**Background**

Owners of above-ground pools with flat floors clean them with a hand net or a hose vacuum. They want a cordless pool cleaning robot that they can drop in and leave to work. Children play nearby, and the vinyl liner is easily scratched. The maker moulds plastic leisure goods and buys in its motors, cells and fasteners.

**Goals**

- Clean a floor of up to 50 m² on one charge, with a running time of 1.5 hours.
- Turn back at the walls unaided, and not keep to the same lane.
- Hold back grit from 0.2 mm upward.
- Hold 3.5 litres of debris, weighing up to 3.5 kg wet, and be emptied without tools.
- Let the owner fetch it from 1.2 m of water without getting in, by hand or with an ordinary hooked pool pole.
- Bear 70 N when lifted out full by hand.
- Sell for about 150 euros, which leaves about 50 euros for parts and assembly.

**Constraints**

- Volume: 50,000 a year.
- Size: at most 500 mm long, 350 mm wide and 260 mm high, in use, whatever position its moving parts take.
- Mass: at most 4 kg, empty and dry.
- Supply: at most 12 V on board.
- Sealing of live parts: IP68 at 2 m.
- It must not run out of the water.
- Environment: chlorinated water of 5 to 30 °C.
- It must not mark a vinyl liner.
- Appearance: teal and white.
- The maker's presses inject one material at a time. Assembly is by hand, with screwdrivers, simple fixtures and a bench welder, and without skilled adjustment.

---

## What the brief asks of one charge

Lifted full, the robot weighs (3.43 + 3.5) kg × 9.81 = 68 N, so 70 N is the carrying load. The 50 euro cost aim weighs most: every extra motor needs its own sealed shaft, driver and wiring. I therefore look for one motor that cleans, drives and turns the robot.

| Choice | Option | Result |
|---|---|---|
| Travel | **One pump; its jet pushes the robot** | One motor, one sealed shaft, free wheels |
| | Driven wheels plus a pump | A second motor and sealed shaft, and wall sensing; loses on cost |
| Pump drive | **Geared 17:38** | 2,680 rpm, 48 mm impeller, 3,600 L/h |
| | Direct, 6,000 rpm | Torque goes with n²D⁵, so 22 mN·m turns only a 30 mm impeller; flow (nD³) falls to about 2,000 L/h |
| Cells | **Four 18650, 7.4 V, 5.2 Ah** | 38 Wh / 21 W = 1.8 h |
| | Two 18650 | 19 Wh / 21 W = 0.9 h; too short |

## Pushing with the water that cleans

Water enters two mouths of 150 x 14 mm in the tray, passes the filter and leaves through a round head on top. The mouths take 0.001 m³/s through 4,200 mm², or 0.24 m/s. A soft scraper beside each one stirs up the dirt, and a silicone flap keeps it in.

The outlet has about 660 mm² between its vanes. The jet leaves at 1.5 m/s and pushes with 1,000 × 0.001 × 1.5 = 1.5 N. I expect about 12 m/min from that, to be tested.

The filter stands like a hat over the tray. Its 13 panes of 180 µm mesh give about 35,000 mm², so water crosses them at only 0.03 m/s.

## Turning back without a sensor

To reverse, the head must turn half a turn at a wall. Vanes set at 12° skew the jet by an estimated 6 to 7°: 1.5 N × sin 6.5° × 63 mm = 11 mN·m, and leftover swirl should bring it to about 12. The pump lifts the head against its slip ring with an estimated 4.7 N. At a friction of 0.35 the flange takes 4.7 × 4.8 mm × 0.35 = 8 mN·m and the journal about 2. The margin is thin, so the ring is acetal.

The carrying handle decides when the head may turn. It swings 54° each way, and 10 cm³ of air in its bow floats it upright. While the robot travels, drag lays it back, and a pallet on its hub stops a finger on the head. At a wall the drag ends, the handle rises, and at 25° from upright the finger escapes. A second, lower finger then lands on a pallet at the far side. That pallet holds it until the robot moves off and drag lays the handle over by 33° the other way. The pallets' working faces are arcs about the pivot, so the fingers can't push the handle aside.

## Not keeping to one lane

Each axle swings on a kingpin near one wheel. A cam on a hand-set dial lets the other end slide 0, 7 or 14 mm. Over 162 mm that is up to 4.9°. The wheels' drag shifts the axle at each reversal, so the way back differs from the way out. A roller carries the shell at the sliding end. I estimate 13 mN·m of friction with it and 55 without, against 24 mN·m from the wheels.

## One dry box, one wet shaft

Motor, cells and board share a pod that hangs under the shell.

- **Torque:** the motor gives 22 mN·m × 38/17 × 0.96 = 47 mN·m at the impeller, which needs an estimated 45 with its seals.
- **Bearings:** a 685 and a 686 sit in one tower of the lid, so they stay in line. The tooth force is only 47 / 15.2 = 3 N.
- **Seals:** two greased lip seals run on a 7 mm track. Grit under the lips would wear plain 316, so the shaft is to be ground and then carburised below 500 °C. That gives a hard skin of about 0.02 mm and keeps the steel stainless; grinding afterwards would take the skin off. The lid closes on a 2.5 mm O-ring in a 1.95 mm groove, squeezed 22%.
- **Heat:** the motor loses about 7 W through a silicone sleeve into the wet wall. At an estimated 4.2 K/W its can runs near 59 °C in water of 30 °C. A wall parts it from the cells.
- **Wiring:** every lead stays inside the pod, and none crosses a moving joint. The pack plugs in while the lid assembly is still open.
- **Safety:** the motor runs only while two contacts on the lid are both wet. Fins 8.4 mm apart guard the impeller from below; the way in through the outlet has to be tried with a child's finger probe.

## Lifting and sinking

As a simply supported beam of 188 mm, the handle's bow sees 70 × 188 / 4 = 3,290 N·mm and about 5 MPa. Sliders lock the handle upright for carrying. People will also grab the head, so its three arms are up to 11 mm deep and stay near 12 MPa at 70 N.

ABS hardly sinks and the pod holds air, so two steel bars of 113 g lie low in the tray. They also clamp the flaps.

## Pieces for single-material presses

At 50,000 a year steel moulds pay for almost every piece. With one material per shot, the teal crescents and the tyres are separate mouldings that snap on. The mesh goes into the filter's mould as inserts.

| Pieces | Material | Process | What it asks of the shape |
|---|---|---|---|
| Shell, covers, tray, pod, lid, head, handle, rims, filter frame | ABS | Injection moulding | Even walls of 2 to 3 mm, draft, cored bosses |
| Latches, bushes, slip ring, gear, impeller, rollers, detent springs | Acetal | Injection moulding | Drafted bores |
| Pinion, motor plate | PA6-GF30 | Injection moulding | Stiff near the warm motor |
| Tyres; scrapers | Soft PVC; TPE | Injection moulding | Plugs and barbs that flex |
| Cord floats, spool | PP | Injection moulding, welding | Lighter than water |
| Flaps; mesh; pads | Silicone; polyester; foam | Die cutting | Flat outlines |
| Axles, impeller shaft | 316 stainless | Turning; the shaft is also ground, then carburised | Plain bar; ground seal track on the shaft |
| Ballast bars | 304 stainless | Stamping | Flat, round holes |

Bought parts include the 540-size motor, pack, bearings, seals, switch, charging socket, cord and screws.

## Building and emptying

1. Fit shaft, bearings and seals to the lid. Add the plate with motor, board and pack, close the pod and fit the impeller.
2. Screw the pod under the shell with four screws, then fit the head and handle.
3. Lay dials and axles in the end covers, screw these on and fit the wheels.
4. Put in the filter and the tray, then screw on the latches with their brackets, which the filter's catches hook on.

The owner opens two latches and the tray drops out. The filter stays on its catches until it is pulled. Prising off the crescents bares the head's screws.

## Check against the brief

| Target | Verdict |
|---|---|
| 50 m² per charge | To be tested; 12 m/min × 90 min × 0.15 m = 162 m² swept, with overlaps |
| 1.5 h | Met by a new pack: 1.8 h at nominal capacity; 1.5 h takes 82% of it, so aged cells and water of 5 °C are to be tested |
| Turns at walls | To be tested; about 12 mN·m against up to 10 |
| Changes lane | To be tested |
| Grit from 0.2 mm | Mesh met, at 0.18 mm; the filter's face joints to be tested |
| 3.5 L, 3.5 kg | Volume missed: about 3.25 L free, as the pod takes room. Before release the tray must become 10 mm deeper and the shell ride 10 mm higher over the axles: 220 x 214 x 10 mm adds 0.47 L, for some grams more. The end covers, dial cams, kingpin bosses and roller rails span that height and have still to be worked out for it; filled volume and load to be tested |
| Emptied without tools | Met: two latches, opened by hand |
| Fetched from 1.2 m | To be tested with a pole; the cord, about 1 m, leaves the star just under the surface |
| 70 N lift | Bow about 5 MPa; lugs, latches and the head's pivot screw to be proof-tested |
| Cost | Not costed; one motor and passive turning serve it, hardening the shaft adds to it. Parts and assembly must be priced against the 50 euros before release |
| 50,000 a year | Not shown: moulding and stamping suit it, but press hours and assembly time have still to be worked out; capacity not costed |
| 500 x 350 x 260 mm | Met: 446 x 314 x 234, axles steered and handle upright; 344 wide as the latches swing open; 244 high with the deeper tray |
| 4 kg | Met: 3.43 kg |
| 12 V | Met: 8.4 V fully charged |
| IP68 at 2 m | To be tested |
| No running in air | To be tested; the two contacts stop the motor, but a wet film must not bridge them |
| Chlorinated water, 5 to 30 °C | To be tested, the acetal pieces above all; if the 304 bars or latch pins pit, they must become 316 |
| Liner unmarked | To be tested; soft tyres and scrapers |
| White and teal | Met |
| One-material presses, hand assembly | Presses met: one material per shot. Assembly by screws, snaps, press fits, glue and welds, with nothing to adjust; but the bench also needs a socket spanner for the two panel nuts, and how the leads join their tags has still to be settled |

Two trade-offs remain. The pump's torque reserve is only 4%, on an estimate: the torque must be measured, and above 47 mN·m the impeller's blades need less pitch. Small openings in the shell let some pool water in behind the filter, which costs suction but lets no dirt out of the tray; the lost flow has still to be measured.

Grit can still wear the seals on their hardened track, and water that gets past them can short the lithium cells and start a fire. Before release the seals must stay tight through a life test in gritty pool water. The model doesn't have the deeper tray, the higher shell and the shaft's hardening yet.

design.py (build123d, millimetres) builds the pieces and their assembly, and ends with product, the parts list, where each made piece names the folder of its shop programs. Its other words: bodies: what moves as one, the first standing still; joins: how the copies of a body hold; joints: a tree, each at 0 in the pose drawn; after: joints that move first; holds_by: the pair that keeps a setting, or hand, or load; lifted: off the floor for this move; stops: copies that meet at the end of a range; couples: gears, screws, belts and cables; followers: pushed along until they touch; rolls: how it runs on the floor; cables: drawn only; order: each copy with the way it comes from, and how far; show: about six seconds of the product at work; comes_out: pulls right out; along: threaded on before the wire is fixed; beside: lies by the product; limbs: a latch, tab or flap that bends as part of its piece; carries: the load of its use; yearly: how many are made in a year; spec: the ratings, loads, sizes and flows of such a product; drives: what moves each axis; tools: tool points with their payload. Part 1 of 3:

FILE: design.py
"""Cordless jet-driven pool cleaner. X runs across, Y lengthwise (the cord end is at -Y), Z up."""

import math
from functools import cache

from build123d import *


WALL, SHELL_WALL = 2.5, 3
HALF_DEGREE, DRAFT, SIDE_DRAFT = (math.tan(math.radians(a)) for a in (0.55, 1, 3))
PILOT_35, PILOT_29 = 2.8, 2.3  # cored holes for ST3.5 and ST2.9 tapping screws
CLEAR_35, CLEAR_29, BOSS_35, BOSS_29 = 3.9, 3.2, 7.4, 6.2  # their clearance holes, and bosses at the tip
TAP_D, TAP_DRILL, TAP_MOUTH, TAP_RUN_OUT, DRILL_POINT = 3, 2.5, 3.6, 2, 0.75  # M3

# Running gear
WHEEL_D, TYRE_W, TRACK, WHEELBASE = 101, 36, 270, 320
AXLE_Z, AXLE_Y, WHEEL_X = WHEEL_D / 2, WHEELBASE / 2, TRACK / 2
SPOKES, GROOVES, PLUG_R, PLUG_D, PLUG_SQUEEZE, PLUG_BARB = 5, 34, 32, 8, 0.2, 0.6
AXLE_D, AXLE_END = 8, 9.5  # the rod ends this far beyond the middle of the wheel
AXLE_L = TRACK + 2 * AXLE_END
BUSH_END, CAP_SEAT = AXLE_END + 2, AXLE_END + 4
AXLE_CHAMFER, AXLE_TAP = 0.5, 10
KINGPIN_X, KINGPIN_L, KINGPIN_BORE, KINGPIN_SEAT = -92, 20, 2.97, 3.2
DIAL_X, DIAL_Y, DIAL_R, DIAL_SEAT, DIAL_NOTCHES = 70, -140, 24, 38, 4
CAM_THROW = 7  # the dial's cam lets the axle slide 0, 7 or 14 mm
CAM_R = AXLE_Y + DIAL_Y - AXLE_D / 2 - CAM_THROW - 0.1
STEER = round(math.degrees(math.atan(2 * CAM_THROW / (DIAL_X - KINGPIN_X))), 1)
DETENT_Y, DETENT_T, DETENT_H, DETENT_Z = DIAL_Y - DIAL_R - 5, 1.6, 6, DIAL_SEAT + 0.2
DETENT_EYE, DETENT_PEG, DETENT_SEAT = -17, -24, 3.5  # along the leaf from its nose
RAIL_X, ROLLER_R, ROLLER_W, ROLLER_PLAY = 93, 9, 7, 0.3  # the shell rests on a roller at each axle's free end
CLIP_D, CLIP_T, CLIP_GROOVE_W = 7, 0.9, 0.95  # DIN 6799 E-clips keep the roller in place
CLIP_GROOVES = [RAIL_X + way * (ROLLER_W / 2 + ROLLER_PLAY + CLIP_GROOVE_W / 2) for way in (-1, 1)]
CHEEK_X = 108.5  # side face of the bosses round the axle slots
AXLE_SLOTS = ((1, -AXLE_Y - 4.1, -AXLE_Y + 22), (-1, -AXLE_Y - 6, -AXLE_Y + 4.3))  # side, from, to

# Hull: outlines are corners (x, y, radius), a quarter each
SEAM, FLOOR = 57, 14
HULL = [(114.5, 0, 1500), (111, 100, 1200), (101, 194, 31), (50, 223, 36)]
CHANNEL = [(82, 0, 600), (73.5, 115, 400), (49, 203, 5)]
HOOD = [(57, 0, 300), (43, 87, 300), (14, 195, 0)]
CHEEK = [(83, 92, 0), (28, 140, 0)]
CROWN_Z, HOOD_DROP, CHEEK_DROP, VALLEY_DROP = 133, 2.5, 4.5, 7
DECK_MID, DECK_END, DECK_SIDE = (120, 14.4), (240, 66), (125, 22.7)  # how far the crown has fallen at that distance, lengthwise and across
ROOF_BLEND, STEP_BLEND, GRIP_BLEND = 2.5, 1.8, 16
NOSE_BEVEL = ((215, 93), (225, 63))  # y, z
GRIP_Y, GRIP_X, BAR_Y = 182, 49, 203
BULGE_X, BULGE_SHOULDER, BULGE_TOP = 141, 84, 92.5
BULGE = [(100, -91, 0), (BULGE_X, -66, 14), (BULGE_X, 66, 14), (100, 91, 0)]
BULGE_SLOT_X, BULGE_SLOT_L = 130.5, 120
RIDGE_FOOT, RIDGE_TOP, RIDGE_LEAN = 108, 145, 10.4
RIDGE_PLAN = [(60, -100), (106.6, -100), (111, 0, 1100), (106.6, 100), (60, 100)]
RIDGE_SIDE = [(-91, 98), (91, 98), (56, RIDGE_TOP, 40), (-56, RIDGE_TOP, 40)]  # y, z
RIDGE_SECTION = [(82.6, 95), (125, 95), (125, 155), (89.2, 155)]  # x, z
BAY_Y, BAY_NOSE_Y = 110, 132  # where the tray meets the end covers, at the sides and in the middle
BAY_NOSE = [(56, BAY_Y, 14), (36, BAY_NOSE_Y, 16)]
BULKHEAD = (3.4, 4.8)  # its faces lie this far inside the bay, on the filter's flange
COVER_FOOT = [(-100, 17), (-134, 17.5, 20), (-165, 21.5, 250), (-230, 37)]  # y, z along the covers' underside
FINGER_ROOM = [(-60, 25), (60, 25), (47, 45, 6), (-47, 45, 6)]  # x, z under each nose bar
COVER_PILOT_ENDS, POD_PILOT_ENDS, KINGPIN_CORE_END, DIAL_CORE_END = (100, 81), (126, 120.5), 89, 97
COVER_SCREWS = ((96, -121.2, 76), (62, -197, 62))  # x, y and the height at which cover and shell meet
AIR_HOLES = ((39, 87), (25, 138), (72, 111))
BLEED_Y = 31  # two holes under the head let the air out of the crown
VENT = [(65, 116.5, 0.8), (65, 122.5, 0.8), (44, 139.5, 0.8), (44, 133.5, 0.8)]
NOSE_SLOT_Y, NOSE_HOLLOW_X, CORD_D = 214, 47, 4
CORD_AT = (0, 0.5 - NOSE_SLOT_Y)
NOSE_SLOTS = ((14, 14), (35, 20))  # x, length
# Vent slots in the end covers: x, y, length
COVER_SLOTS = ((74, -184, 20), (-74, -184, 20), (-74, -173, 20), (-74, -125, 20), (-21, -212, 31), (21, -212, 31))
DIAL_MARKS, DIAL_MARK_R = (218, 255), 31  # round marks beside the dial: their angles and distance
FILTER_PEG = (121, -60)

# Handle
PIVOT_Z, LEAN, LUG_R = 145.5, 54, 14.5
LUG_X0, LUG_X1, FORK_PLAY = 87, 101.5, 0.5
ARM_X0, ARM_X1, ARM_T, WEB_T, RIM_W = 80.5, 109.5, 4, 1.2, 2.2  # thicknesses count from the middle plane
LUG_X = (LUG_X0 + LUG_X1) / 2
BOW = [(ARM_X1, 0, 0), (ARM_X1, 76, 32), (77.5, 88, 2.6), (69.5, 83, 5), (0, 91, 420)]
BOW_INSIDE = [(0, 62, 330), (ARM_X0, 50, 16), (ARM_X0, 0, 0)]
PANEL = [(0, 63, 330), (66.5, 53.5, 1), (78.5, 86.4, 1.6), (69.3, 81.9, 6), (0, 90, 420)]
PANEL_FIELD = [(0, 70, 330), (54, 62.5, 2), (63, 77, 2), (0, 84, 420)]
PANEL_DIMPLES = ((15, 84.5), (15, 63), (62.5, 58), (73, 80.5))
HUB_D, HUB_END = 12.5, 112.5
PIVOT_SEAT, PIVOT_PILOT_END, PIVOT_BORE = 104.6, 79, 6.5  # of the screw and bush on which each fork swings
AIR_DEPTH = 3  # 10 cm3 of air under the panel right the handle with 6 mN m
FORK_TOP, SLIDER_FOOT, SLIDER_H, SLIDER_W, SLIDER_TRAVEL = 16.5, 28, 17, 20, 7
BOLT_T = 3.2  # half the thickness of the slider's bolt
CLICK_SLOT, CLICK_Y, CLICK_ROOT = 7.6, SLIDER_FOOT + 2.5, SLIDER_FOOT + SLIDER_H - 2.6  # the slider's spring arm and its bump
THUMB_RIBS, THUMB_PITCH = 4, 3.3
POST_Y = 17
POST_TOP = PIVOT_Z + (POST_Y * math.cos(math.radians(LEAN)) - ARM_T) / math.sin(math.radians(LEAN)) - 0.05
# Pallets on the inner hubs: x of the free end, inner radius, and the angles between which they lie, from the panel's side toward the arm.
LOWER_PALLET, UPPER_PALLET, PALLET_T = (70.5, 12.2, -61, -20), (74, 14.5, 91, 104), 1.6
HUB_R, HUB_FACE, HUB_BACK = 10, ARM_X0 - 1, ARM_X0 + 2.5

# Jet head
HEAD_R, HEAD_Y, SPOUT_X, SPOUT_Y = 61, 4, 27, 65
HEAD_FOOT, HEAD_SEAM, HEAD_WALL = 135, 143, 2.2
HEAD_ROOF = ((-66, 160.5), (-40, 163), (-12, 163.6), (16, 163), (44, 164.6), (72, 166.4))  # y, z along the middle
OUTLET_W, OUTLET_H, JET_VANES, JET_SKEW = 44, 16, (-8, 8), -12  # 660 mm2 between the vanes: 1.5 N at 3,600 L/h
LOWER_FINGER, UPPER_FINGER = (75.5, -1, HEAD_FOOT + 4), (78.3, 5.4, PIVOT_Z + 8)  # tips
LOWER_FINGER_Z, UPPER_FINGER_Z = LOWER_FINGER[2], UPPER_FINGER[2]
HEAD_SCREWS, HEAD_SCREW_SEAT = ((50, -10), (43, 31)), HEAD_SEAM + 6  # under the crescents
CRESCENT_PEGS, CRESCENT_CLIPS, CLIP_Z = ((36, -32), (31.5, 46)), ((43.5, -24), (52, 12)), 153
HEAD_VENTS, HEAD_VENT_PITCH, HEAD_VENT_R = 5, 8, 53
DUCT_R, DUCT_FOOT, DUCT_TOP, GUARD_Z, GUARD_ARMS, GUIDE_VANES = 25, 112, 138, 128.5, 3, 9
ARM_GAP, ARM_DEPTH, HEAD_HUB_L, HEAD_LIFT, THRUST_T = 1.2, 11, 15, 0.4, 1.6
PIVOT_D, PIVOT_PLAY = 6.9, 0.2  # at the slip ring's foot; the fingers rock by 1 mm
PIVOT_SLEEVE = HEAD_HUB_L + HEAD_LIFT

# Latches
LATCH_X, LATCH_Z, LATCH_R, LATCH_W, LATCH_FOOT = 136.5, 69, 4.2, 98, 35
BRACKET_W, BRACKET_BACK, BRACKET_SCREW, BRACKET_SEAT = 50, 118, (127.5, 17.5), 71
LATCH_PIN_D, LATCH_BORE = 4, 4.2
LATCH_TOP, LIP_Z, LIP_X, RECESS_X = LATCH_Z + LATCH_R, SEAM - 3.6, 134, 123
HOOK_Y, HOOK_T, LATCH_SKIN = 38, 1.5, LATCH_R - 2.3

# Tray and filter
MOUTH_Y, MOUTH_L, MOUTH_W, SILL_Z = 60, 150, 14, 20
FLAP_T, FLAP_SQUEEZED, BAR_T, BAR_W, BAR_L = 1, 0.8, 3, 30, 160
BALLAST_Y, BALLAST_SCREWS, UNDER_BOSS = MOUTH_Y + 26, (-60, 0, 60), 2.5
SCRAPER_Y, SCRAPER_PEGS, SCRAPER_NOTCHES, SCRAPER_PITCH = 42, (-65, -35, 35, 65), 11, 12
DRAIN_X, DRAIN_SLOTS = 68, (-16, -9, 9, 16)
FILTER_WALL, FILTER_TOP, FILTER_LEAN, MESH_T = 2, 103, math.tan(math.radians(9)), 0.3
LEDGE_Z, TRAY_LIP, FLANGE_PLAY = SEAM - FILTER_WALL, 1.2, 0.3  # the filter's flange lies in a rebate of the tray
INNER_WALL_X, POCKET_DRAIN = 111, (117, 60)  # the tray's inner walls, and the holes that empty the pockets behind them
HAT_X, HAT_Y, HAT_NOSE_Y = 101, 103, 125
HAT = [(HAT_X, HAT_Y, 10), (53, HAT_Y, 10), (33, HAT_NOSE_Y, 12)]
SILL, LINTEL = 63, 96
PLINTH_Z, PLINTH_X = 82, 38
CATCH_X, CATCH_W, CATCH_T, CATCH_LAP = BRACKET_BACK - 0.6, 10, 1.9, 0.8  # the filter's catches on the latch brackets

# Power pod
POD_X, POD_END, POD_BAND, POD_TOP, POD_BLEND = 26.5, 114.5, 68, 96, 3.5
POD_FOOT, BOX_FOOT, FLANGE_W, FLANGE_T = 19, 33, 10.5, 4
WELL_TOP, WELL_D, NOSE_D = POD_BAND + WALL + 1, (43, 48), (23, 34)  # diameters at the foot and at the top
PARTITION_Y = 41.85  # the wall between motor and pack, behind the pod's seam
LID_TOP, TURRET_TOP, TURRET_Y = POD_TOP + WALL, 117, (48, 98)
SEAL_OUT, SEAL_D, GROOVE_W, GROOVE_H = 0.4, 2.5, 3.3, 1.95  # the O-ring's middle lies SEAL_OUT outside the pod's wall
EAR_X = 33
LID_SCREWS = ((16.5, -28.5), (EAR_X, -2), (EAR_X, 48), (EAR_X, 104), (0, POD_END + 6.5))
POD_SCREWS = ((EAR_X, 20), (EAR_X, 76))
PLATE_Z, PLATE_T, PLATE_SCREWS, PLATE_REST = 78, 2.2, ((12, -16), (19.5, 38.5)), (18, 106)
DOWEL_AT, DOWEL_D, DOWEL_PLAY = (19.5, 8), 3, 0.15  # two pegs of the lid place the plate, and so the pinion
MODULE, PINION_TEETH, GEAR_TEETH, BACKLASH = 0.8, 17, 38, 0.14
MOTOR_Y = MODULE * (PINION_TEETH + GEAR_TEETH) / 2
MOTOR_D, MOTOR_L, MOTOR_BOSS, MOTOR_HOLES, MOTOR_SHAFT = 35.8, 50, 13, 25, 3.175  # 540 can: two M3 on 25 mm
SLEEVE_Z, SLEEVE_SQUEEZE, CUT_OUT_W, CUT_OUT_T, CUT_OUT_Z = (30, 69), 0.45, 7, 3.6, (42, 57)
SHAFT_Z = PLATE_Z + PLATE_T + 0.6
LOWER_BEARING, UPPER_BEARING = ((5, 6.9, 5), (7, 11, 5)), ((6, 8.2, 5), (8.3, 13, 5))  # inner and outer ring of a 685 and a 686
BEARING_GRIP, BEARING_FLOAT = 0.006, 0.2  # the middle of m5; room over the lower outer ring, so that nothing preloads the pair
# The shaft's steps rise from both ends to the seals' track, so that nothing is pushed over another seat
GEAR_SEAT_D, LOWER_D, SPACER_D, UPPER_D, TRACK_D, SHAFT_D = 4, 5 + BEARING_GRIP, 5.8, 6 + BEARING_GRIP, 7, 6
GEAR_END, LOWER_END, SPACER_END, UPPER_END, IMPELLER_SEAT, SHAFT_L = 4.6, 9.6, 13.6, 18.6, 29.2, 41.2  # from the shaft's foot
GEAR_FLAT, SHAFT_FLAT = 1.5, 2.3  # the driving flats' distance from the axis
SHAFT_TAP, SHAFT_CHAMFER, LEAD_IN = 8, 0.3, math.tan(math.radians(15))
LIP_SEAL_Z, LIP_SEAL_D, LIP_SEAL_H = SHAFT_Z + UPPER_END + 1, 14, 4
GUARD_FINS, RELIEF_AT = 16, (0, 39)
BLADES, BLADE_SPAN, BLADE_RISE, BLADE_T, BLADE_FOOT, IMPELLER_R = 3, 95, 6, 1.8, 3, DUCT_R - 1
PACK_W, PACK_L, PACK_Y, PACK_Z = 37, 67, 76.5, BOX_FOOT + WALL + 1  # four 18650 cells, 2S2P
BOARD_W, BOARD_L, BOARD_T, BOARD_Y, BOARD_Z = 44, 56, 1.6, 73, 83
BOARD_SCREWS = ((-18, 24), (18, -24))
SWITCH_AT, SOCKET_AT, LENS_AT, CONTACT_AT = (-11, 84), (11, 84), (0, 72), (10, 106)
PANEL_HOLE, PANEL_FLAT, PANEL_RING_H, PANEL_NUT_T = 12.1, 5.6, 0.95, 2.2  # M12 x 0.75 panel parts; their O-rings are squeezed 21%
CONTACT_D, CONTACT_L, CONTACT_HEAD, CONTACT_HEAD_T, CONTACT_CORNER = 3, 25, 6, 1.6, 1
PLUGS_AT = {"pack": (-9.5, 45), "motor": (8, 45), "switch": (-11, 74), "charger": (11, 75), "water": (0, 101)}  # mouths of the board's connectors

# Cord floats
FLOAT_R, FLOAT_L, FLOAT_BORE = 18.5, 43, 7
STAR_RADII = (37, 22.6)
SPOOL_R, STAR_POINTS, SPOOL_PART, SPOOL_TOP, SPOOL_FLANGE_T = 40, 5, 29, 41, 2.5
EGG_AT, SPOOL_AT = (85, -320, FLOAT_R), (175, -275, 0)


def polar(radius, angle):
    return radius * math.cos(math.radians(angle)), radius * math.sin(math.radians(angle))


def mirrored(half):
    """Corners of the +X half, then their images."""
    return [*half, *((-x, y, *rest) for x, y, *rest in reversed(half) if x)]


def quartered(quarter):
    """Corners of the quarter at +X +Y and their images in both axes, in order round the outline."""
    return mirrored([*((x, -y, *rest) for x, y, *rest in reversed(quarter) if y), *quarter])


def oblong(x0, x1, y0, y1, radius=0):
    return [(x0, y0, radius), (x1, y0, radius), (x1, y1, radius), (x0, y1, radius)]


def grown(corners, grow):
    """The corners of the outline that lies `grow` further out."""
    points, out = [Vector(c[0], c[1]) for c in corners], []
    way = math.copysign(1, sum(a.cross(b).Z for a, b in zip(points, points[1:] + points[:1])))
    for k, corner in enumerate(corners):
        come, go = (points[k] - points[k - 1]).normalized(), (points[(k + 1) % len(points)] - points[k]).normalized()
        at = points[k] + (come + go).cross(Vector(0, 0, way)) * grow / (1 + come.dot(go))
        radius = corner[2] if len(corner) > 2 else 0
        out.append((at.X, at.Y, radius and max(radius + grow * math.copysign(1, way * come.cross(go).Z), 0.3)))
    return out


def standing(plane):
    """The upright plane through a level plane's X axis."""
    return Plane(plane.origin, plane.x_dir, -plane.y_dir)


def sketch(corners, grow=0.0, on=Plane.XY):
    """A face of lines and tangent arcs."""
    corners = grown(corners, grow)
    points, ends, edges = [Vector(x, y) for x, y, _ in corners], [], []
    for k, (_, _, radius) in enumerate(corners):
        back, on_to = (points[k - 1] - points[k]).normalized(), (points[(k + 1) % len(points)] - points[k]).normalized()
        half = math.acos(back.dot(on_to)) / 2
        reach, bow = radius / math.tan(half), radius / math.sin(half) - radius
        ends.append((points[k] + back * reach, points[k] + (back + on_to).normalized() * bow, points[k] + on_to * reach))
    for k, arc in enumerate(ends):
        if (arc[0] - ends[k - 1][2]).length > 1e-6:
            edges.append(Edge.make_line(ends[k - 1][2], arc[0]))
        if corners[k][2]:
            edges.append(Edge.make_three_point_arc(*arc))
    return on * Face(Wire(edges))


def drafted(corners, *levels, on=Plane.XY, mode=Mode.ADD):
    """Feature: an outline lofted straight through levels of (height, growth)."""
    return loft([sketch(corners, grow, on.offset(height)) for height, grow in levels], ruled=True, mode=mode)


def straight(corners, start, end, grow=0.0, on=Plane.XY, mode=Mode.ADD):
    """Feature: an outline extruded from one height to another."""
    return extrude(sketch(corners, grow, on.offset(start)), end - start, dir=on.z_dir, mode=mode)


def turned(*profile, mode=Mode.ADD):
    """Feature: corners (r, z, radius) revolved about Z."""
    return revolve(sketch(profile, on=Plane.XZ), Axis.Z, mode=mode)


def rounds(places, z0, z1, d0, d1=None, mode=Mode.ADD):
    """Feature: a round boss or hole at each place, d0 across at z0 and d1 at z1."""
    with Locations(*[(x, y, (z0 + z1) / 2) for x, y, *_ in places]):
        return Cone(d0 / 2, d1 / 2, z1 - z0, mode=mode) if d1 else Cylinder(d0 / 2, z1 - z0, mode=mode)


def cored(places, mouth, end, d, mode=Mode.SUBTRACT):
    """Feature: a hole on a drafted core pin, a little over d across at its mouth."""
    (z0, d0), (z1, d1) = sorted(((mouth, d + 0.1), (end, d + 0.1 - 2 * HALF_DEGREE * abs(end - mouth))))
    rounds(places, z0, z1, d0, d1, mode)


def tapped(face, way, depth):
    """Feature: an M3 hole on the Z axis, from the face at that height inward along `way`."""
    mouth, drilled = (TAP_MOUTH - TAP_D) / 2, depth + TAP_RUN_OUT
    corners = ((0, 0), (TAP_MOUTH, 0), (TAP_D, mouth), (TAP_D, depth), (TAP_DRILL, depth), (TAP_DRILL, drilled), (0, drilled + DRILL_POINT))
    turned(*((d / 2, face + way * down) for d, down in corners), mode=Mode.SUBTRACT)


def slots(places, width, z0, z1):
    """Feature: upright slots (x, y, length, angle) with round ends."""
    with BuildSketch(Plane.XY.offset(z0)) as holes:
        for x, y, length, *angle in places:
            with Locations((x, y)):
                SlotOverall(length, width, rotation=sum(angle))
    extrude(holes.sketch, z1 - z0, mode=Mode.SUBTRACT)


def crowned(rows, half, sag, drop):
    """A block under a roof that runs through rows of (y, z) and falls by `sag` to both sides."""
    sections = []
    for y, z in rows:
        left, right = Vector(-half, y, z - sag - drop), Vector(half, y, z - sag - drop)
        arch = Edge.make_three_point_arc(left, (0, y, z - drop), right)
        sections.append(Wire([arch, *Wire.make_polygon([right, (half, y, 0), (-half, y, 0), left], close=False).edges()]))
    return Solid.make_loft(sections)


def roof_edges(part, above):
    """The edges of the part's largest face that lies over that height and looks up."""
    return max((f for f in part.faces() if f.center().Z > above and f.normal_at().Z > 0.7), key=lambda f: f.area).edges()


ORIGIN, SIDES = [(0, 0)], (1, -1)
HALF_TURNS = (Rot(0, 0, 0), Rot(0, 0, 180))


# ---------------------------------------------------------------- top shell

def deck(drop):
    """All that lies under the shell's crown, lowered by `drop`."""
    return crowned([(y, CROWN_Z - fall) for y, fall in sorted(mirrored([(0, 0), DECK_MID, DECK_END]))], *DECK_SIDE, drop)


def bay(inset):
    """Outline of the debris bay between the end covers."""
    return grown(quartered([(125, BAY_Y, 0), *BAY_NOSE]), -inset)


def cheek_outline(side, y0, y1):
    return oblong(side * 95, side * CHEEK_X, y0 - 7, y1 + 7, 3)


def ridge_form(inset):
    """The ridge on the +X side, with the handle's lug and both stop posts."""
    with BuildPart() as ridge:
        drafted(RIDGE_PLAN, (RIDGE_FOOT - inset * 0.6, -inset * 0.85), (RIDGE_TOP + 1, -RIDGE_LEAN - inset * 1.05))
        straight(RIDGE_SIDE, 50, 120, -inset, Plane.YZ, Mode.INTERSECT)
        straight(RIDGE_SECTION, -110, 110, -inset, Plane.XZ, Mode.INTERSECT)
        if not inset:
            fillet([e for e in ridge.edges() if e.bounding_box().max.Z > 120 and e.bounding_box().size.Y > 5], 1.5)
        with BuildPart(mode=Mode.PRIVATE) as lug:
            top = PIVOT_Z + LUG_R
            straight([(-LUG_R - 0.4, 122), (LUG_R + 0.4, 122), (LUG_R - 0.2, top, LUG_R - 0.2), (0.2 - LUG_R, top, LUG_R - 0.2)], 80, 110,
                     -inset, Plane.YZ)
            drafted(oblong(LUG_X0, LUG_X1, -30, 30), (120, 0.25 - inset), (top + 1, -0.2 - inset), mode=Mode.INTERSECT)
            if not inset:
                fillet([e for e in lug.edges() if e.center().Z > 123 and e.bounding_box().size.X < 1], 1.5)
            else:  # walls round the slider's slot; the ridge's air leaves along the handle's bush
                drafted(oblong(80, 110, -BOLT_T - 2.2, BOLT_T + 2.2), (PIVOT_Z, 0), (top, 0.2), mode=Mode.SUBTRACT)
        add(lug.part)
        with BuildPart(mode=Mode.PRIVATE) as post:
            drafted([(LUG_X + 3.3 + x, y, r) for x, y, r in mirrored([(3.6, POST_Y, 0), (3.6, POST_Y + 9, 3.4)])],
                    (130, 0.25 - inset * 0.7), (POST_TOP + 1 - inset, -inset * 0.7))
            rise = 1 / math.tan(math.radians(LEAN))  # the handle's arm lies flat on this bevel
            straight([(POST_Y - 1, POST_TOP - rise), (POST_Y + 3, POST_TOP + 3 * rise), (POST_Y - 1, POST_TOP + 3 * rise)], 80, 110,
                     on=Plane.YZ, mode=Mode.SUBTRACT)
        add([post.part, post.part.mirror(Plane.XZ)])
    return ridge.part


def bulge_form(inset):
    """The pod on the +X side that carries a latch."""
    with BuildPart() as bulge:
        drafted(BULGE, (SEAM - bool(inset), -inset), (BULGE_SHOULDER - inset * 0.4, -1 - inset), (BULGE_TOP - inset, -7 - inset * 0.5))
        if not inset:
            fillet([e for e in bulge.edges()
                    if e.bounding_box().min.Z > BULGE_SHOULDER - 1 and e.bounding_box().size.Z < 0.1 and e.center().X > 110], 2)
    return bulge.part


@cache
def shell_form(inset):
    """The shell's skin as a solid, or what lies `inset` under it."""
    low, down = SEAM - bool(inset), inset * 1.05
    with BuildPart() as form:
        drafted(quartered(HULL), (low, -inset), (140, -inset - (140 - SEAM) * SIDE_DRAFT))
        drafted(quartered(CHANNEL), (50, inset - 0.4), (140, inset + 4.3), mode=Mode.SUBTRACT)
        add(deck(down), mode=Mode.INTERSECT)
        for way in (1, -1):  # nose bevels
            bevel = [(way * (y - inset * 1.1), z) for y, z in NOSE_BEVEL] + [(way * DECK_END[0], z) for _, z in NOSE_BEVEL[::-1]]
            straight(bevel, -90, 90, on=Plane.YZ, mode=Mode.SUBTRACT)
        if not inset:
            bevels = [f for f in form.faces() if abs(f.center().Y) > 210 and 0.2 < f.normal_at().Z < 0.6]
            fillet([e for f in bevels for e in f.edges() if e.bounding_box().min.Z < 73], 4)
            fillet(roof_edges(form.part, 90), ROOF_BLEND)
        for corners, drop in ((None, VALLEY_DROP), (quartered(CHEEK), CHEEK_DROP), (quartered(HOOD), HOOD_DROP)):
            with BuildPart(mode=Mode.PRIVATE) as step:
                end = GRIP_Y + (drop == HOOD_DROP) * 2
                drafted(oblong(-93, 93, -end, end), (low, 1 - inset), (140, -3 - inset))
                add(deck(drop + down), mode=Mode.INTERSECT)
                # the deck rolls down into both grips
                fillet([e for e in roof_edges(step.part, 90) if abs(e.center().X) < 1], GRIP_BLEND - inset)
                if corners:
                    drafted(corners, (low, 4 - inset), (140, -4 - inset), mode=Mode.INTERSECT)
                    if not inset:
                        fillet([e for e in roof_edges(step.part, 90) if e.bounding_box().size.Y > 1], STEP_BLEND)
            add(step.part)
        for half in (ridge_form(inset), bulge_form(inset) if not inset else None):
            if half:
                add([half, half.mirror(Plane.YZ)])
        for side, y0, y1 in AXLE_SLOTS:  # brows over the axle slots
            for way in (1, -1):
                drafted([(way * x, way * y, r) for x, y, r in cheek_outline(side, y0, y1)], (low, -inset), (64 - inset, -0.4 - inset))
    return form.part


@cache
def bulge_room(inset):
    """The hollow of the +X bulge; the hull's wall runs on behind it."""
    with BuildPart() as room:
        add(bulge_form(inset))
        drafted(quartered(HULL), (SEAM - 2, inset - SHELL_WALL - 1), (BULGE_TOP, inset - SHELL_WALL - 0.6), mode=Mode.SUBTRACT)
    return room.part


def both_ends(places):
    """Places at the front, and the same half a turn on."""
    return [(way * x, way * y) for x, y, *_ in places for way in (1, -1)]


def latch_notch(grow=0.0):
    top = LATCH_TOP + 0.4
    return grown([(-LATCH_W / 2 - 0.9, SEAM - 2), (LATCH_W / 2 + 0.9, SEAM - 2), (LATCH_W / 2 + 0.5, top), (-LATCH_W / 2 - 0.5, top)], grow)


def make_top_shell():
    with BuildPart() as room:
        add(shell_form(SHELL_WALL))
        with BuildPart(mode=Mode.SUBTRACT):  # bulkheads shut the suction chamber off from the vented ends
            drafted(bay(BULKHEAD[0]), (SEAM, 0), (135, 0.7))
            drafted(bay(BULKHEAD[1]), (SEAM, 0), (135, -0.7), mode=Mode.SUBTRACT)
        with BuildPart(mode=Mode.SUBTRACT):  # bosses
            for x, y, foot in COVER_SCREWS:
                rounds(quartered([(x, -y)]), foot, foot + 40, BOSS_35, BOSS_35 + 0.8)
            rounds(mirrored(POD_SCREWS), LID_TOP, 135, BOSS_35, BOSS_35 + 0.7)
            rounds(both_ends([(KINGPIN_X, -AXLE_Y)]), SEAM, 110, BOSS_35, BOSS_35 + 1)
            for x, y in both_ends([(KINGPIN_X, -AXLE_Y)]):
                drafted(oblong(x - 0.6, x + 0.6, y - 10, y + 10), (SEAM + 4, 0), (110, 0.45))
            rounds(both_ends([(DIAL_X, DIAL_Y)]), SEAM + 0.3, 115, 8, 9.1)
            for turn in HALF_TURNS:  # rails over the axles' rollers
                drafted(oblong(RAIL_X - 0.7, RAIL_X + 0.7, -AXLE_Y - 4, -AXLE_Y + 21), (AXLE_Z + ROLLER_R + 0.1, 0), (110, 0.5),
                        on=Plane(turn))
            rounds([CORD_AT], 71, 90, 10, 10.4)
            rounds([SWITCH_AT, SOCKET_AT], TURRET_TOP + 0.3, 130, 19.9, 20.2)
            rounds(ORIGIN, DUCT_FOOT, 135, 2 * DUCT_R + 4.6, 2 * DUCT_R + 5.2)
    with BuildPart() as pocket:
        add(bulge_room(SHELL_WALL))
        rounds([(BRACKET_SCREW[0], way * BRACKET_SCREW[1]) for way in (1, -1)], LATCH_TOP, 95, BOSS_35, BOSS_35 + 0.4, Mode.SUBTRACT)
        with BuildPart(mode=Mode.SUBTRACT):  # ribs that keep the latch's pin in, and a web to the filter's peg
            for way in (1, -1):
                drafted(oblong(LATCH_X - 2, BULGE_X + 1, way * (LATCH_W / 2 + 1.1), way * (LATCH_W / 2 + 2.4)), (LATCH_Z - 3, 0), (95, 0.27))
            drafted(oblong(105, FILTER_PEG[0], FILTER_PEG[1] - 0.6, FILTER_PEG[1] + 0.6), (SEAM + 1, 0), (95, 0.35))
        straight(latch_notch(), LATCH_X - 3, 150, on=Plane.YZ)
    with BuildPart() as shell:
        add(shell_form(0))
        add([room.part, pocket.part, pocket.part.mirror(Plane.YZ)], mode=Mode.SUBTRACT)
        # pump duct: its guide vanes take most of the swirl out of the water, and three of them carry the head
        rounds(ORIGIN, GUARD_Z - 1, DUCT_TOP, 2 * DUCT_R + 5, 2 * DUCT_R + 4.6)
        with BuildPart(mode=Mode.SUBTRACT):
            turned((0, DUCT_FOOT - 1), (DUCT_R + 1.5, DUCT_FOOT - 1), (DUCT_R + 0.2, DUCT_FOOT + 1), (DUCT_R, GUARD_Z),
                   (DUCT_R + 0.2, DUCT_TOP + 1), (0, DUCT_TOP + 1))
            rounds(ORIGIN, GUARD_Z, DUCT_TOP, 9.4, 9, Mode.SUBTRACT)
            for k in range(GUIDE_VANES):
                root, half = (10, 0.6) if k % (GUIDE_VANES // GUARD_ARMS) else (3, 1)
                drafted(oblong(root, DUCT_R + 1, -half, half), (GUARD_Z, 0.2), (DUCT_TOP, 0),
                        on=Plane.XY.rotated((0, 0, 90 + k * 360 / GUIDE_VANES)), mode=Mode.SUBTRACT)
        with BuildPart():  # bosses on which the axles swing, guards over their slots, and pegs that locate the filter
            rounds(both_ends([(KINGPIN_X, -AXLE_Y)]), AXLE_Z + AXLE_D / 2 + 0.2, SEAM, 7.2, 7.4)
            for side, y0, y1 in AXLE_SLOTS:
                for way in (1, -1):
                    straight(oblong(way * side * (CHEEK_X - 2.3), way * side * (CHEEK_X - 0.2), way * (y0 + 0.5), way * (y1 - 0.5)),
                             AXLE_Z + AXLE_D / 2 + 0.8, SEAM)
            rounds(mirrored([FILTER_PEG]), SEAM - 3, BULGE_TOP - 1, 3.4, 4.2)
        with BuildPart(mode=Mode.SUBTRACT):  # cored holes
            for (x, y, foot), top in zip(COVER_SCREWS, COVER_PILOT_ENDS):
                cored(quartered([(x, -y)]), foot, top, PILOT_35, Mode.ADD)
            for place, top in zip(POD_SCREWS, POD_PILOT_ENDS):
                cored(mirrored([place]), LID_TOP, top, PILOT_35, Mode.ADD)
            cored(quartered([BRACKET_SCREW]), LATCH_TOP, BULGE_TOP - SHELL_WALL, PILOT_35, Mode.ADD)
            cored(both_ends([(KINGPIN_X, -AXLE_Y)]), AXLE_Z + AXLE_D / 2, KINGPIN_CORE_END, KINGPIN_SEAT, Mode.ADD)
            cored(both_ends([(DIAL_X, DIAL_Y)]), SEAM, DIAL_CORE_END, 5, Mode.ADD)
            cored(ORIGIN, DUCT_TOP, GUARD_Z, PILOT_35, Mode.ADD)
        with BuildPart(mode=Mode.SUBTRACT):  # a hollow along each nose bar
            for way in SIDES:
                straight(oblong(-NOSE_HOLLOW_X, NOSE_HOLLOW_X, way * (NOSE_SLOT_Y - 3.5), way * (NOSE_SLOT_Y + 2.5), 2), 70, 100)
            add(deck(1.4), mode=Mode.SUBTRACT)
        cored([CORD_AT], 70, 85, CORD_D + 1.5)
        slots(quartered([(x, NOSE_SLOT_Y - 0.5, length) for x, length in NOSE_SLOTS]), 3.2, 70, 100)
        for side, end in quartered([(1, 1)]):
            straight([(side * x, end * y, r) for x, y, r in VENT], 90, 125, mode=Mode.SUBTRACT)
        slots([(way * BULGE_SLOT_X, 0, BULGE_SLOT_L, 90) for way in (1, -1)], 3, BULGE_TOP - SHELL_WALL - 0.01, 100)
        rounds(quartered(AIR_HOLES), 95, 130, 3.6, mode=Mode.SUBTRACT)
        rounds(both_ends([(0, BLEED_Y)]), 120, CROWN_Z, 2.5, mode=Mode.SUBTRACT)
        with BuildPart(mode=Mode.SUBTRACT):  # openings for switch, charging socket, lamp and water contacts
            rounds([SWITCH_AT, SOCKET_AT], TURRET_TOP, 130, 16.8, 17.2)
            rounds([LENS_AT], 115, 130, 6)
            rounds(mirrored([CONTACT_AT]), 110, 130, 8.6)
        with BuildPart(mode=Mode.SUBTRACT):  # pivot bores, and the blind slot in each lug that the slider locks into
            with Locations(*[(way * LUG_X, 0, PIVOT_Z) for way in (1, -1)]):
                Cylinder(PIVOT_BORE / 2, 18, rotation=(0, 90, 0))
            for way in (1, -1):
                drafted(oblong(way * (LUG_X - 4), way * (LUG_X + 4), -BOLT_T - 0.25, BOLT_T + 0.25), (PIVOT_Z + 5, 0),
                        (PIVOT_Z + LUG_R + 1, 0.12))
    return shell.part


# ---------------------------------------------------------------- end covers, axles, dials and wheels

def hull_side(y):
    """Half the hull's width at the seam, on the straight beside a wheel."""
    (x0, y0, _), (x1, y1, _) = HULL[1:3]
    return x0 + (x1 - x0) * (abs(y) - y0) / (y1 - y0)


def cover_side():
    return [*COVER_FOOT, (COVER_FOOT[-1][0], 70), (COVER_FOOT[0][0], 70)]


@cache
def cover_form(inset):
    """The front cover's skin as a solid, or what lies `inset` under it."""
    top, gap = SEAM + bool(inset), 0.3
    plan = mirrored([*((x, -y, r) for x, y, r in HULL[:1:-1]), (hull_side(BAY_Y) - 0.2, -BAY_Y - gap, 3),
                     *((x, -y - gap, r) for x, y, r in BAY_NOSE)])
    with BuildPart() as form:
        drafted(plan, (10, -inset - 1.7), (top, -inset))
        for side, y0, y1 in AXLE_SLOTS:
            drafted(cheek_outline(side, y0, y1), (41 + inset, -1.2 - inset), (top, -inset))
        straight(cover_side(), -120, 120, -inset, Plane.YZ, Mode.INTERSECT)
        if not inset:
            creases = [e for e in form.edges() if e.bounding_box().size.X > 40 and -200 < e.center().Y < -132]
            fillet([e for e in form.edges() if e.bounding_box().max.Z < 38 and e not in creases], 2.5)
        drafted(oblong(-GRIP_X, GRIP_X, -BAR_Y, -GRIP_Y - 1, 4), (10, 7.5 + inset), (40, 0.6 + inset), (top + 1, inset), mode=Mode.SUBTRACT)
        straight(FINGER_ROOM, GRIP_Y + 12, 230, inset, Plane.XZ, Mode.SUBTRACT)
    return form.part


def axle_slot(y0, y1, grow=0.0):
    return grown([(y0, AXLE_Z - AXLE_D / 2 - 0.2, 3.5), (y1, AXLE_Z - AXLE_D / 2 - 0.2, 3.5), (y1 + 0.15, SEAM + 2, 0),
                  (y0 - 0.15, SEAM + 2, 0)], grow)


def make_end_cover():
    tube = lambda down: 10.8 + 1.5 * DRAFT * down  # the screw wells' outside diameter
    with BuildPart() as room:
        add(cover_form(WALL))
        with BuildPart(mode=Mode.SUBTRACT):
            rounds([(DIAL_X, DIAL_Y)], 15, DIAL_SEAT, 2 * DIAL_R + 6, 2 * DIAL_R + 4.4)
            for angle in (90, 138):  # webs from the dial's well to the wall
                drafted(oblong(DIAL_R + 1, DIAL_R + 5, -7, 7), (15, 0.3), (DIAL_SEAT - 0.3, 0),
                        on=Plane((DIAL_X, DIAL_Y, 0)).rotated((0, 0, angle)))
            for x, y, top in COVER_SCREWS:
                rounds(mirrored([(x, y)]), 15, top, tube(top - 15), tube(0))
            rounds([(KINGPIN_X, -AXLE_Y)], 15, AXLE_Z - AXLE_D / 2 - 0.2, 8.1, 7.4)  # the kingpin's post and its web
            drafted(oblong(KINGPIN_X - 0.6, KINGPIN_X + 0.6, -AXLE_Y - 10, -AXLE_Y + 10), (15, 0.3), (AXLE_Z - AXLE_D, 0))
            rounds([(DIAL_X + DETENT_EYE, DETENT_Y)], 15, DETENT_Z, 7, 6.2)  # boss and peg of the detent spring
            drafted(oblong(DIAL_X + DETENT_PEG - 1.6, DIAL_X + DETENT_EYE, DETENT_Y - 1.3, DETENT_Y + 1.3), (15, 0.25), (DETENT_Z, 0))
            rounds([(DIAL_X + DETENT_PEG, DETENT_Y)], DETENT_Z, DETENT_Z + 2.8, 2.4, 2.3)
    with BuildPart() as cover:
        add(cover_form(0))
        add(room.part, mode=Mode.SUBTRACT)
        with BuildPart():
            for x, y, top in COVER_SCREWS:
                rounds(mirrored([(x, y)]), SEAM, top, tube(top - SEAM), tube(0))
        with BuildPart(mode=Mode.SUBTRACT):
            for x, y, top in COVER_SCREWS:
                rounds(mirrored([(x, y)]), 12, top - WALL, 7.1 + (top - 14) * 2 * HALF_DEGREE, 7.1)
                rounds(mirrored([(x, y)]), top - WALL, top, CLEAR_35)
            rounds([(DIAL_X, DIAL_Y)], 15, DIAL_SEAT, 2 * DIAL_R + 2, 2 * DIAL_R + 0.4)
            cored([(KINGPIN_X, -AXLE_Y)], AXLE_Z - AXLE_D / 2, 23, KINGPIN_SEAT, Mode.ADD)
            cored([(DIAL_X + DETENT_EYE, DETENT_Y)], DETENT_Z, 24.5, PILOT_29, Mode.ADD)
        for side, y0, y1 in AXLE_SLOTS:
            straight(axle_slot(y0, y1), side * 101.5, side * 115, on=Plane.YZ, mode=Mode.SUBTRACT)
        slots(COVER_SLOTS, 3, 10, 50)
        with BuildPart(mode=Mode.SUBTRACT):
            rounds([(DIAL_X + x, DIAL_Y + y) for x, y in (polar(DIAL_MARK_R, angle) for angle in DIAL_MARKS)], 15, 30, 8)
            straight(cover_side(), -120, 120, -0.5, Plane.YZ, Mode.SUBTRACT)
    return cover.part


def make_dial():
    """Z = 0 is the flange's underside. The cam points at the axle in the straight setting."""
    face, cam_top = -6, SEAM - DIAL_SEAT
    with BuildPart() as cam:
        rounds([(0, -CAM_THROW)], face - 8, cam_top, 2 * CAM_R + 0.4, 2 * CAM_R - 0.25)
        rounds([(0, -CAM_THROW)], face - 8, cam_top, 2 * CAM_R - 4.4, 2 * CAM_R - 3.75, Mode.SUBTRACT)
    with BuildPart() as dial:
        turned((0, face), (DIAL_R - 3.5, face), (DIAL_R - 3, face - 1.5), (DIAL_R - 0.3, face - 1.5, 1), (DIAL_R - 0.1, 0), (DIAL_R + 2, 0),
               (DIAL_R + 2, 2.8), (DIAL_R - 2.2, 2.8), (DIAL_R - 2.4, face + 2.2), (0, face + 2.2))
        bar = oblong(-5.5, 5.5, 4 - DIAL_R, DIAL_R - 4, 5)
        drafted(bar, (face - 9, -1.6), (face - 7.5, -0.5), (face + 1, 0))
        add(cam.part & Solid.make_box(60, 60, 40, Plane((-30, -30, face + 1))))
        with BuildPart(mode=Mode.SUBTRACT):
            drafted(bar, (face - 6.8, -2.7), (face + 2.3, -2.2))
            add(cam.part, mode=Mode.SUBTRACT)
        with PolarLocations(DIAL_R + 3.4, DIAL_NOTCHES):  # notches for the detent
            Cylinder(2.4, 8, mode=Mode.SUBTRACT)
        slots([(-11.5, 0, 6, 90)], 1.5, face, 0)  # the tick that the dial is read by
    return dial.part


def make_detent_spring():
    # a leaf whose nose presses 0.3 into a notch of the dial
    with BuildPart() as leaf:
        drafted(oblong(DETENT_EYE + 2.95, 1, -DETENT_T / 2, DETENT_T / 2), (0, 0.03), (DETENT_H, -0.03))
        drafted(oblong(DETENT_PEG, DETENT_EYE, -1.2, 1.2), (0, 0), (DETENT_SEAT, -0.04))
        for place, high, d, hole in (((0, 2.1), DETENT_H, 4.4, 1.6), ((DETENT_EYE, 0), DETENT_SEAT, 6.8, 3.1),
                                     ((DETENT_PEG, 0), DETENT_SEAT, 5.2, 2.45)):
            rounds([place], 0, high, d, d - 2 * HALF_DEGREE * high)
            cored([place], high, 0, hole)
    return leaf.part


def make_axle():
    # along Z and centred, with the kingpin's hole along X
    with BuildPart() as rod:
        Cylinder(AXLE_D / 2, AXLE_L)
        chamfer(rod.edges().filter_by(GeomType.CIRCLE), AXLE_CHAMFER)
        for way in (1, -1):
            tapped(way * AXLE_L / 2, -way, AXLE_TAP)
        with Locations((0, 0, KINGPIN_X)):
            Cylinder(KINGPIN_BORE / 2, AXLE_D + 2, rotation=(0, 90, 0), mode=Mode.SUBTRACT)
        for z in CLIP_GROOVES:
            turned(*oblong(CLIP_D / 2, AXLE_D, z - CLIP_GROOVE_W / 2, z + CLIP_GROOVE_W / 2), mode=Mode.SUBTRACT)
    return rod.part


def make_axle_roller():
    # It cuts the friction about the kingpin from 55 to 13 mN m, so that the wheels' drag (24 mN m or more) swings the axle after
    # each reversal
    bore, half = AXLE_D / 2 + 0.1, ROLLER_W / 2
    with BuildPart() as roller:
        turned((bore + 0.07, -half), (ROLLER_R - 0.04, -half), (ROLLER_R + 0.04, half), (bore, half))
        turned((bore + 1.6, -half), (ROLLER_R - 1.5, -half), (ROLLER_R - 1.6, half - 2), (bore + 1.7, half - 2), mode=Mode.SUBTRACT)
    return roller.part


# Wheel pieces: Z points outward along the axle, Z = 0 is the middle of the tread.
HUB_FOOT, DISC_Z, WHEEL_FACE, RIM_R = CHEEK_X + 4.3 - WHEEL_X, -1, 14.5, 44.8
TREAD_BAND, GROOVE_SLOPE = 7.2, 7
SPOKE_W, SPOKE_FOOT, CAP_R = 13.4, 3, 18.8
PLUGS = [polar(PLUG_R, k * 360 / SPOKES) for k in range(SPOKES)]


def spoke_planes():
    return [Plane.XY.rotated((0, 0, k * 360 / SPOKES)) for k in range(SPOKES)]


BARB_Z, BARBS = DISC_Z - 2.3, [(plane, way) for plane in spoke_planes() for way in (1, -1)]


def barb_window(way):
    return oblong(PLUG_R + way * (PLUG_D / 2 - 0.05), PLUG_R + way * (PLUG_D / 2 + 1.2), -1.5, 1.5)


def make_wheel_bush():
    # the journal on which a wheel turns, clamped on the axle's end by the hub screw
    with BuildPart() as bush:
        turned((4.3, HUB_FOOT - 2.3), (9, HUB_FOOT - 2.3), (9, HUB_FOOT - 0.3), (6.6, HUB_FOOT - 0.3), (6.28, BUSH_END - 0.5),
               (5.8, BUSH_END), (1.7, BUSH_END), (1.7, AXLE_END), (4.02, AXLE_END))
    return bush.part

def make_rim():
    side = SPOKE_W / 2 + 0.2
    half = math.radians(180 / SPOKES)
    apex = side / math.sin(half)
    wedge = [(-apex, 0), (-apex - 60 * math.cos(half), -60 * math.sin(half)), (-apex - 60 * math.cos(half), 60 * math.sin(half))]
    with BuildPart() as cup:  # one of the pockets between the tyre's spokes
        drafted(wedge, (DISC_Z, 0), (WHEEL_FACE, -0.25))
        turned((19.5, DISC_Z), (RIM_R, DISC_Z), (RIM_R - 0.25, WHEEL_FACE), (19.8, WHEEL_FACE), mode=Mode.INTERSECT)
        with BuildPart(mode=Mode.SUBTRACT) as pocket:
            drafted(wedge, (DISC_Z, -2.4), (WHEEL_FACE, -1.7))
            turned((21.9, DISC_Z), (RIM_R - 2.6, DISC_Z), (RIM_R - 1.9, WHEEL_FACE), (21.4, WHEEL_FACE), mode=Mode.INTERSECT)
            fillet([e for e in pocket.edges() if e.bounding_box().size.Z > 10], 3.6)
            fillet(pocket.faces().sort_by(Axis.Z)[0].edges(), 1.2)
    with BuildPart() as rim:
        turned((6.8, HUB_FOOT), (9.6, HUB_FOOT), (9.9, DISC_Z - 2.2), (RIM_R - 2.2, DISC_Z - 2.2), (RIM_R - 2, -16.5), (RIM_R - 0.2, -16.5),
               (RIM_R, DISC_Z), (21.4, DISC_Z), (21.1, WHEEL_FACE + 0.6), (19.4, WHEEL_FACE + 0.6), (19.1, DISC_Z), (9.2, DISC_Z),
               (9, BUSH_END - 0.3), (6.45, BUSH_END - 0.3))
        add([cup.part.rotate(Axis.Z, k * 360 / SPOKES) for k in range(SPOKES)])
        with BuildPart(mode=Mode.PRIVATE) as rib:
            straight([(-9, DISC_Z - 1), (-RIM_R + 1, DISC_Z - 1), (-RIM_R + 1, DISC_Z - 4), (-9, DISC_Z - 14)], -2, 2, on=Plane.XZ)
            drafted(oblong(-50, 0, -0.7, 0.7), (DISC_Z - 15, 0), (DISC_Z, 0.18), mode=Mode.INTERSECT)
        add([rib.part.rotate(Axis.Z, k * 360 / SPOKES) for k in range(SPOKES)])
        with BuildPart():  # a ring round each of the tyre's plugs
            rounds(PLUGS, DISC_Z - 4.7, DISC_Z - 2.2, 12.6, 12.8)
            rounds(PLUGS, DISC_Z - 4.7, DISC_Z - 2.2, 10.2, 10, Mode.SUBTRACT)
        rounds(PLUGS, DISC_Z - 2.2, DISC_Z, PLUG_D, mode=Mode.SUBTRACT)
    return rim.part


def make_tyre():
    r, half = WHEEL_D / 2, TYRE_W / 2
    with BuildPart() as groove:
        turned((0, -0.4), (2.3, -0.4, 2.2), (2.7, 17), (0, 17))
    with BuildPart() as tyre:
        turned((RIM_R + 0.35, -half), (r - 2.7, -half, 1.2), (r - 0.1, -5, 30), (r, 0), (r - 0.1, 5, 30), (r - 2.7, half, 1.6),
               (RIM_R + 0.1, half, 0.8), (RIM_R - 1.3, WHEEL_FACE + 1.4), (RIM_R - 1.35, WHEEL_FACE + 0.1), (RIM_R, WHEEL_FACE + 0.1))
        with BuildPart():
            for plane in spoke_planes():
                drafted(oblong(21.6, RIM_R - 1.5, -SPOKE_W / 2, SPOKE_W / 2), (SPOKE_FOOT, -0.2), (WHEEL_FACE + 0.6, 0), on=plane)
                straight(oblong(RIM_R - 2.5, RIM_R + 1, 0.3 - SPOKE_W / 2, SPOKE_W / 2 - 0.3), WHEEL_FACE - 1.6, WHEEL_FACE + 0.6, on=plane)
            rounds(PLUGS, DISC_Z, SPOKE_FOOT, 9.2, 9.4)
            rounds(PLUGS, DISC_Z - 2.6, DISC_Z, PLUG_D + PLUG_SQUEEZE)  # hollow plugs through the rim's disc
            rounds(PLUGS, DISC_Z - 3.6, DISC_Z - 2.6, PLUG_D - 0.6, PLUG_D + PLUG_SQUEEZE)
            for plane, way in BARBS:
                barb = [(3, BARB_Z), (PLUG_D / 2 + PLUG_BARB, BARB_Z), (PLUG_D / 2 + PLUG_BARB, BARB_Z - 0.3), (3.5, DISC_Z - 3.6),
                        (3, DISC_Z - 3.6)]
                straight([(PLUG_R + way * x, z) for x, z in barb], -1.3, 1.3, on=standing(plane))
        with BuildPart(mode=Mode.SUBTRACT):
            for plane, way in BARBS:  # the mould reaches each barb through a window in the spoke
                drafted(barb_window(way), (BARB_Z, 0), (SPOKE_FOOT + 2.3, 0.1), on=plane)
            for plane in spoke_planes():
                drafted(oblong(24, RIM_R - 3.3, -4.5, 4.5, 1.8), (SPOKE_FOOT + 2.2, -0.6), (WHEEL_FACE + 0.6, 0), on=plane)
            rounds(PLUGS, DISC_Z - 3.6, SPOKE_FOOT, 5.2, 4.9)
        rows = [Pos(r + 0.1, 0, way * TREAD_BAND / 2) * Rot(0, 90 - way * (90 + GROOVE_SLOPE), 0) * groove.part for way in (1, -1)]
        add([g.rotate(Axis.Z, (k + 0.5) * 360 / GROOVES) for g in rows for k in range(GROOVES)], mode=Mode.SUBTRACT)
    return tyre.part


def make_hub_cap():
    with BuildPart() as cap:
        turned((1.7, BUSH_END), (8.4, BUSH_END), (8.5, CAP_SEAT), (16.8, CAP_SEAT), (16.9, CAP_SEAT - 2), (CAP_R, CAP_SEAT - 2),
               (CAP_R - 0.1, WHEEL_FACE + 2.4, 1.4), (15, WHEEL_FACE + 2.4, 3), (12, WHEEL_FACE + 1.1, 5), (4.2, WHEEL_FACE + 1.6, 0.8),
               (4, CAP_SEAT), (1.7, CAP_SEAT))
    return cap.part


# ---------------------------------------------------------------- tray, filter and latches

def tray_plan(recess=RECESS_X, ear_x=BULGE_X, ear_y=LATCH_W / 2 + 0.6, ear_r=BULGE[2][2]):
    """Outline of the tray, with an ear on each side of both latches."""
    (x0, y0, _), (x1, y1, _) = BULGE[3], BULGE[2]
    slant, root = lambda x: y0 + (y1 - y0) * (x - x0) / (x1 - x0), 111.3
    return quartered([(recess, ear_y, 3), (ear_x, ear_y, 3), (ear_x, slant(ear_x), ear_r), (root, slant(root), 3),
                      (hull_side(BAY_Y) - 0.2, BAY_Y - 0.3, 4), *((x, y - 0.3, r) for x, y, r in BAY_NOSE)])


FLANGE = grown(tray_plan(RECESS_X - 1.4, 131.5, LATCH_W / 2 + 2, 5.5), -TRAY_LIP - FLANGE_PLAY)  # the filter's


@cache
def tray_form(inset):
    with BuildPart() as form:
        drafted(tray_plan(), (10, -inset - 0.9), (SEAM + bool(inset), -inset))
        straight(mirrored([(108, FLOOR, 20), (150, FLOOR + 11), (150, 70)]), -140, 140, -inset, Plane.XZ, Mode.INTERSECT)
    return form.part


# Section of the lips that the latches hook on
LIP = [(RECESS_X - 1, LIP_Z + 1), (LIP_X - 2.6, LIP_Z + 1), (LIP_X - 1.6, LIP_Z), (LIP_X - 0.6, LIP_Z), (LIP_X, LIP_Z + 1.2), (LIP_X, SEAM),
       (RECESS_X - 1, SEAM)]


def make_tray():
    mouths = [oblong(-MOUTH_L / 2, MOUTH_L / 2, way * MOUTH_Y - MOUTH_W / 2, way * MOUTH_Y + MOUTH_W / 2, 4) for way in (1, -1)]
    screws = [(x, way * BALLAST_Y) for x in BALLAST_SCREWS for way in (1, -1)]
    pegs = [(x, way * SCRAPER_Y) for x in SCRAPER_PEGS for way in (1, -1)]
    with BuildPart() as room:
        add(tray_form(WALL))
        for way in SIDES:  # inner walls: with the rebate they close the dirt chamber all round, clear of ears, pegs and catches
            drafted(oblong(way * INNER_WALL_X, way * (INNER_WALL_X + 1.4), -90, 90), (FLOOR, 0.42), (LEDGE_Z, 0), mode=Mode.SUBTRACT)
    with BuildPart() as tray:
        add(tray_form(0))
        add(room.part, mode=Mode.SUBTRACT)
        straight(FLANGE, LEDGE_Z, SEAM, FLANGE_PLAY, mode=Mode.SUBTRACT)
        cored(quartered([POCKET_DRAIN]), FLOOR, SILL_Z + 2, 5)
        for way in (1, -1):  # room for the latches
            drafted(oblong(way * (BULGE_X - 1.6), way * (BULGE_X + 1), -LATCH_W / 2, LATCH_W / 2), (LATCH_FOOT - 1, 1.25), (SEAM, 1.5),
                    mode=Mode.SUBTRACT)
        with BuildPart():  # the apron under each latch, and the lips that it hooks on
            for way in (1, -1):
                drafted(oblong(way * (BULGE_X - 2.9), way * (BULGE_X - 0.5), -53, 53), (23, -0.2), (LATCH_FOOT - 0.5, 0))
                for end in (1, -1):
                    straight([(way * x, z) for x, z in LIP], end * (HOOK_Y - 3), end * (LATCH_W / 2 + 1.5), on=Plane.XZ)
        with BuildPart():  # sills round both mouths, bosses and the two ribs under each flap's root
            for mouth in mouths:
                drafted(mouth, (FLOOR + 1, 2.3), (SILL_Z, 2.2))
            for way in (1, -1):
                drafted(oblong(-BAR_L / 2, BAR_L / 2, way * (BALLAST_Y - 13), way * (BALLAST_Y - 11.4)), (FLOOR + 1, 0.1), (SILL_Z, 0))
                drafted(oblong(-BAR_L / 2, BAR_L / 2, way * (BALLAST_Y + 11.4), way * (BALLAST_Y + 13)), (FLOOR + 1, 0.1), (SILL_Z, 0))
            rounds(screws, FLOOR + 1, SILL_Z + FLAP_SQUEEZED, BOSS_29 + 0.2, BOSS_29)
            rounds(screws, FLOOR - UNDER_BOSS, FLOOR + 1, BOSS_29, BOSS_29 + 0.2)
            rounds(ORIGIN, FLOOR - UNDER_BOSS, FLOOR, 5, 5.2)  # the sprue's stub
            rounds(pegs, FLOOR + 1, SILL_Z + 1, 7.6, 7.4)
            rounds([(DRAIN_X, 0)], FLOOR + 1, SILL_Z + 2, BOSS_29 + 0.2, BOSS_29)
            rounds([(DRAIN_X, 0)], FLOOR - FLAP_SQUEEZED, FLOOR, DRAIN_FLAP_HOLE)
        with BuildPart(mode=Mode.SUBTRACT):
            for mouth in mouths:
                drafted(mouth, (FLOOR, 1), (FLOOR + 1.5, 0.1), (SILL_Z, 0))
            rounds(screws, FLOOR - 1, SILL_Z + FLAP_SQUEEZED, PILOT_29)
            rounds(pegs, FLOOR, SILL_Z + 1, 4)
            rounds([(DRAIN_X, 0)], FLOOR - FLAP_SQUEEZED, SILL_Z + 0.5, PILOT_29)
        slots([(DRAIN_X, y, 26) for y in DRAIN_SLOTS], 3.6, FLOOR - 1, SILL_Z)
    return tray.part


FLAP = oblong(-BAR_L / 2, BAR_L / 2, MOUTH_Y - MOUTH_W / 2 - 3.5 - BALLAST_Y, BAR_W / 2, 4)
BALLAST = oblong(-BAR_L / 2, BAR_L / 2, -BAR_W / 2, BAR_W / 2, 4)
DRAIN_PATCH = oblong(-17, 17, -22, 22, 4)
DRAIN_DISC = oblong(-26, 26, -26, 26, 24)
BAR_HOLES, FLAP_HOLES = ([(x, 0, d) for x in BALLAST_SCREWS] for d in (3.6, BOSS_29 + 0.4))
DRAIN_FLAP_HOLE, DRAIN_MESH_HOLE = 5, 7


def flat_piece(corners, thickness, holes=()):
    with BuildPart() as flat:
        straight(corners, 0, thickness)
        for x, y, d in holes:
            rounds([(x, y)], 0, thickness, d, mode=Mode.SUBTRACT)
    return flat.part


def make_inlet_flap():
    # one-way flap over a mouth, whose free edge the flow lifts
    return flat_piece(FLAP, FLAP_T, FLAP_HOLES)


def make_ballast_bar():
    # keeps the cleaner on the floor; it sits on the tray's bosses and squeezes a flap's root by 20%
    return flat_piece(BALLAST, BAR_T, BAR_HOLES)


def make_drain_flap():
    # suction holds it shut, and out of the pool it lets the water go
    return flat_piece(DRAIN_DISC, FLAP_T, [(0, 0, DRAIN_FLAP_HOLE)])


def make_drain_mesh():
    return flat_piece(DRAIN_PATCH, MESH_T, [(0, 0, DRAIN_MESH_HOLE)])


def make_scraper():
    # Z = 0 is the tray's underside
    with BuildPart() as scraper:
        straight(oblong(-MOUTH_L / 2, MOUTH_L / 2, -4, 4, 2), -2, 0)
        drafted(oblong(-MOUTH_L / 2 + 1, MOUTH_L / 2 - 1, -0.6, 0.6), (1.5 - FLOOR, 0), (-2, 0.5))
        with Locations((0, 0, 1.5 - FLOOR)), GridLocations(SCRAPER_PITCH, 0, SCRAPER_NOTCHES, 1):
            Cylinder(2, 4, rotation=(90, 0, 0), mode=Mode.SUBTRACT)
        pegs, grip = [(x, 0) for x in SCRAPER_PEGS], SILL_Z + 1 - FLOOR
        rounds(pegs, 0, grip, 4.2)
        rounds(pegs, grip, grip + 3, 4.9, 3)  # barbed heads, pulled through the tray
    return scraper.part


PLINTH = mirrored([(16, -PLINTH_X, 10), (PLINTH_X, -16, 10), (PLINTH_X, 150, 0)])
SKIRT = quartered([(INNER_WALL_X - 0.6, 67, 3), (104.5, 73, 3), (104.5, HAT_Y + 2.5, 8), (54, HAT_Y + 2.5, 12), (34, HAT_NOSE_Y + 2.5, 13)])
ROOF_PANES = [[(5, -44, 4), (5, -111, 5), (29, -111, 8), (48, -89, 10), (86, -89, 9), (86, -6, 8), (47, -6, 6), (47, -20, 8), (22, -44, 8)],
              oblong(47, 86, 6, 89, 8)]
ROOF_MESH_Z, ROOF_LAP, ROOF_BEAD = FILTER_TOP - 1.6, 2, 0.6  # the panes run so far into the roof, over a bead of that height
SIDE_WINDOW, NOSE_WINDOW, CORNER_WINDOW = 84, 48, 26
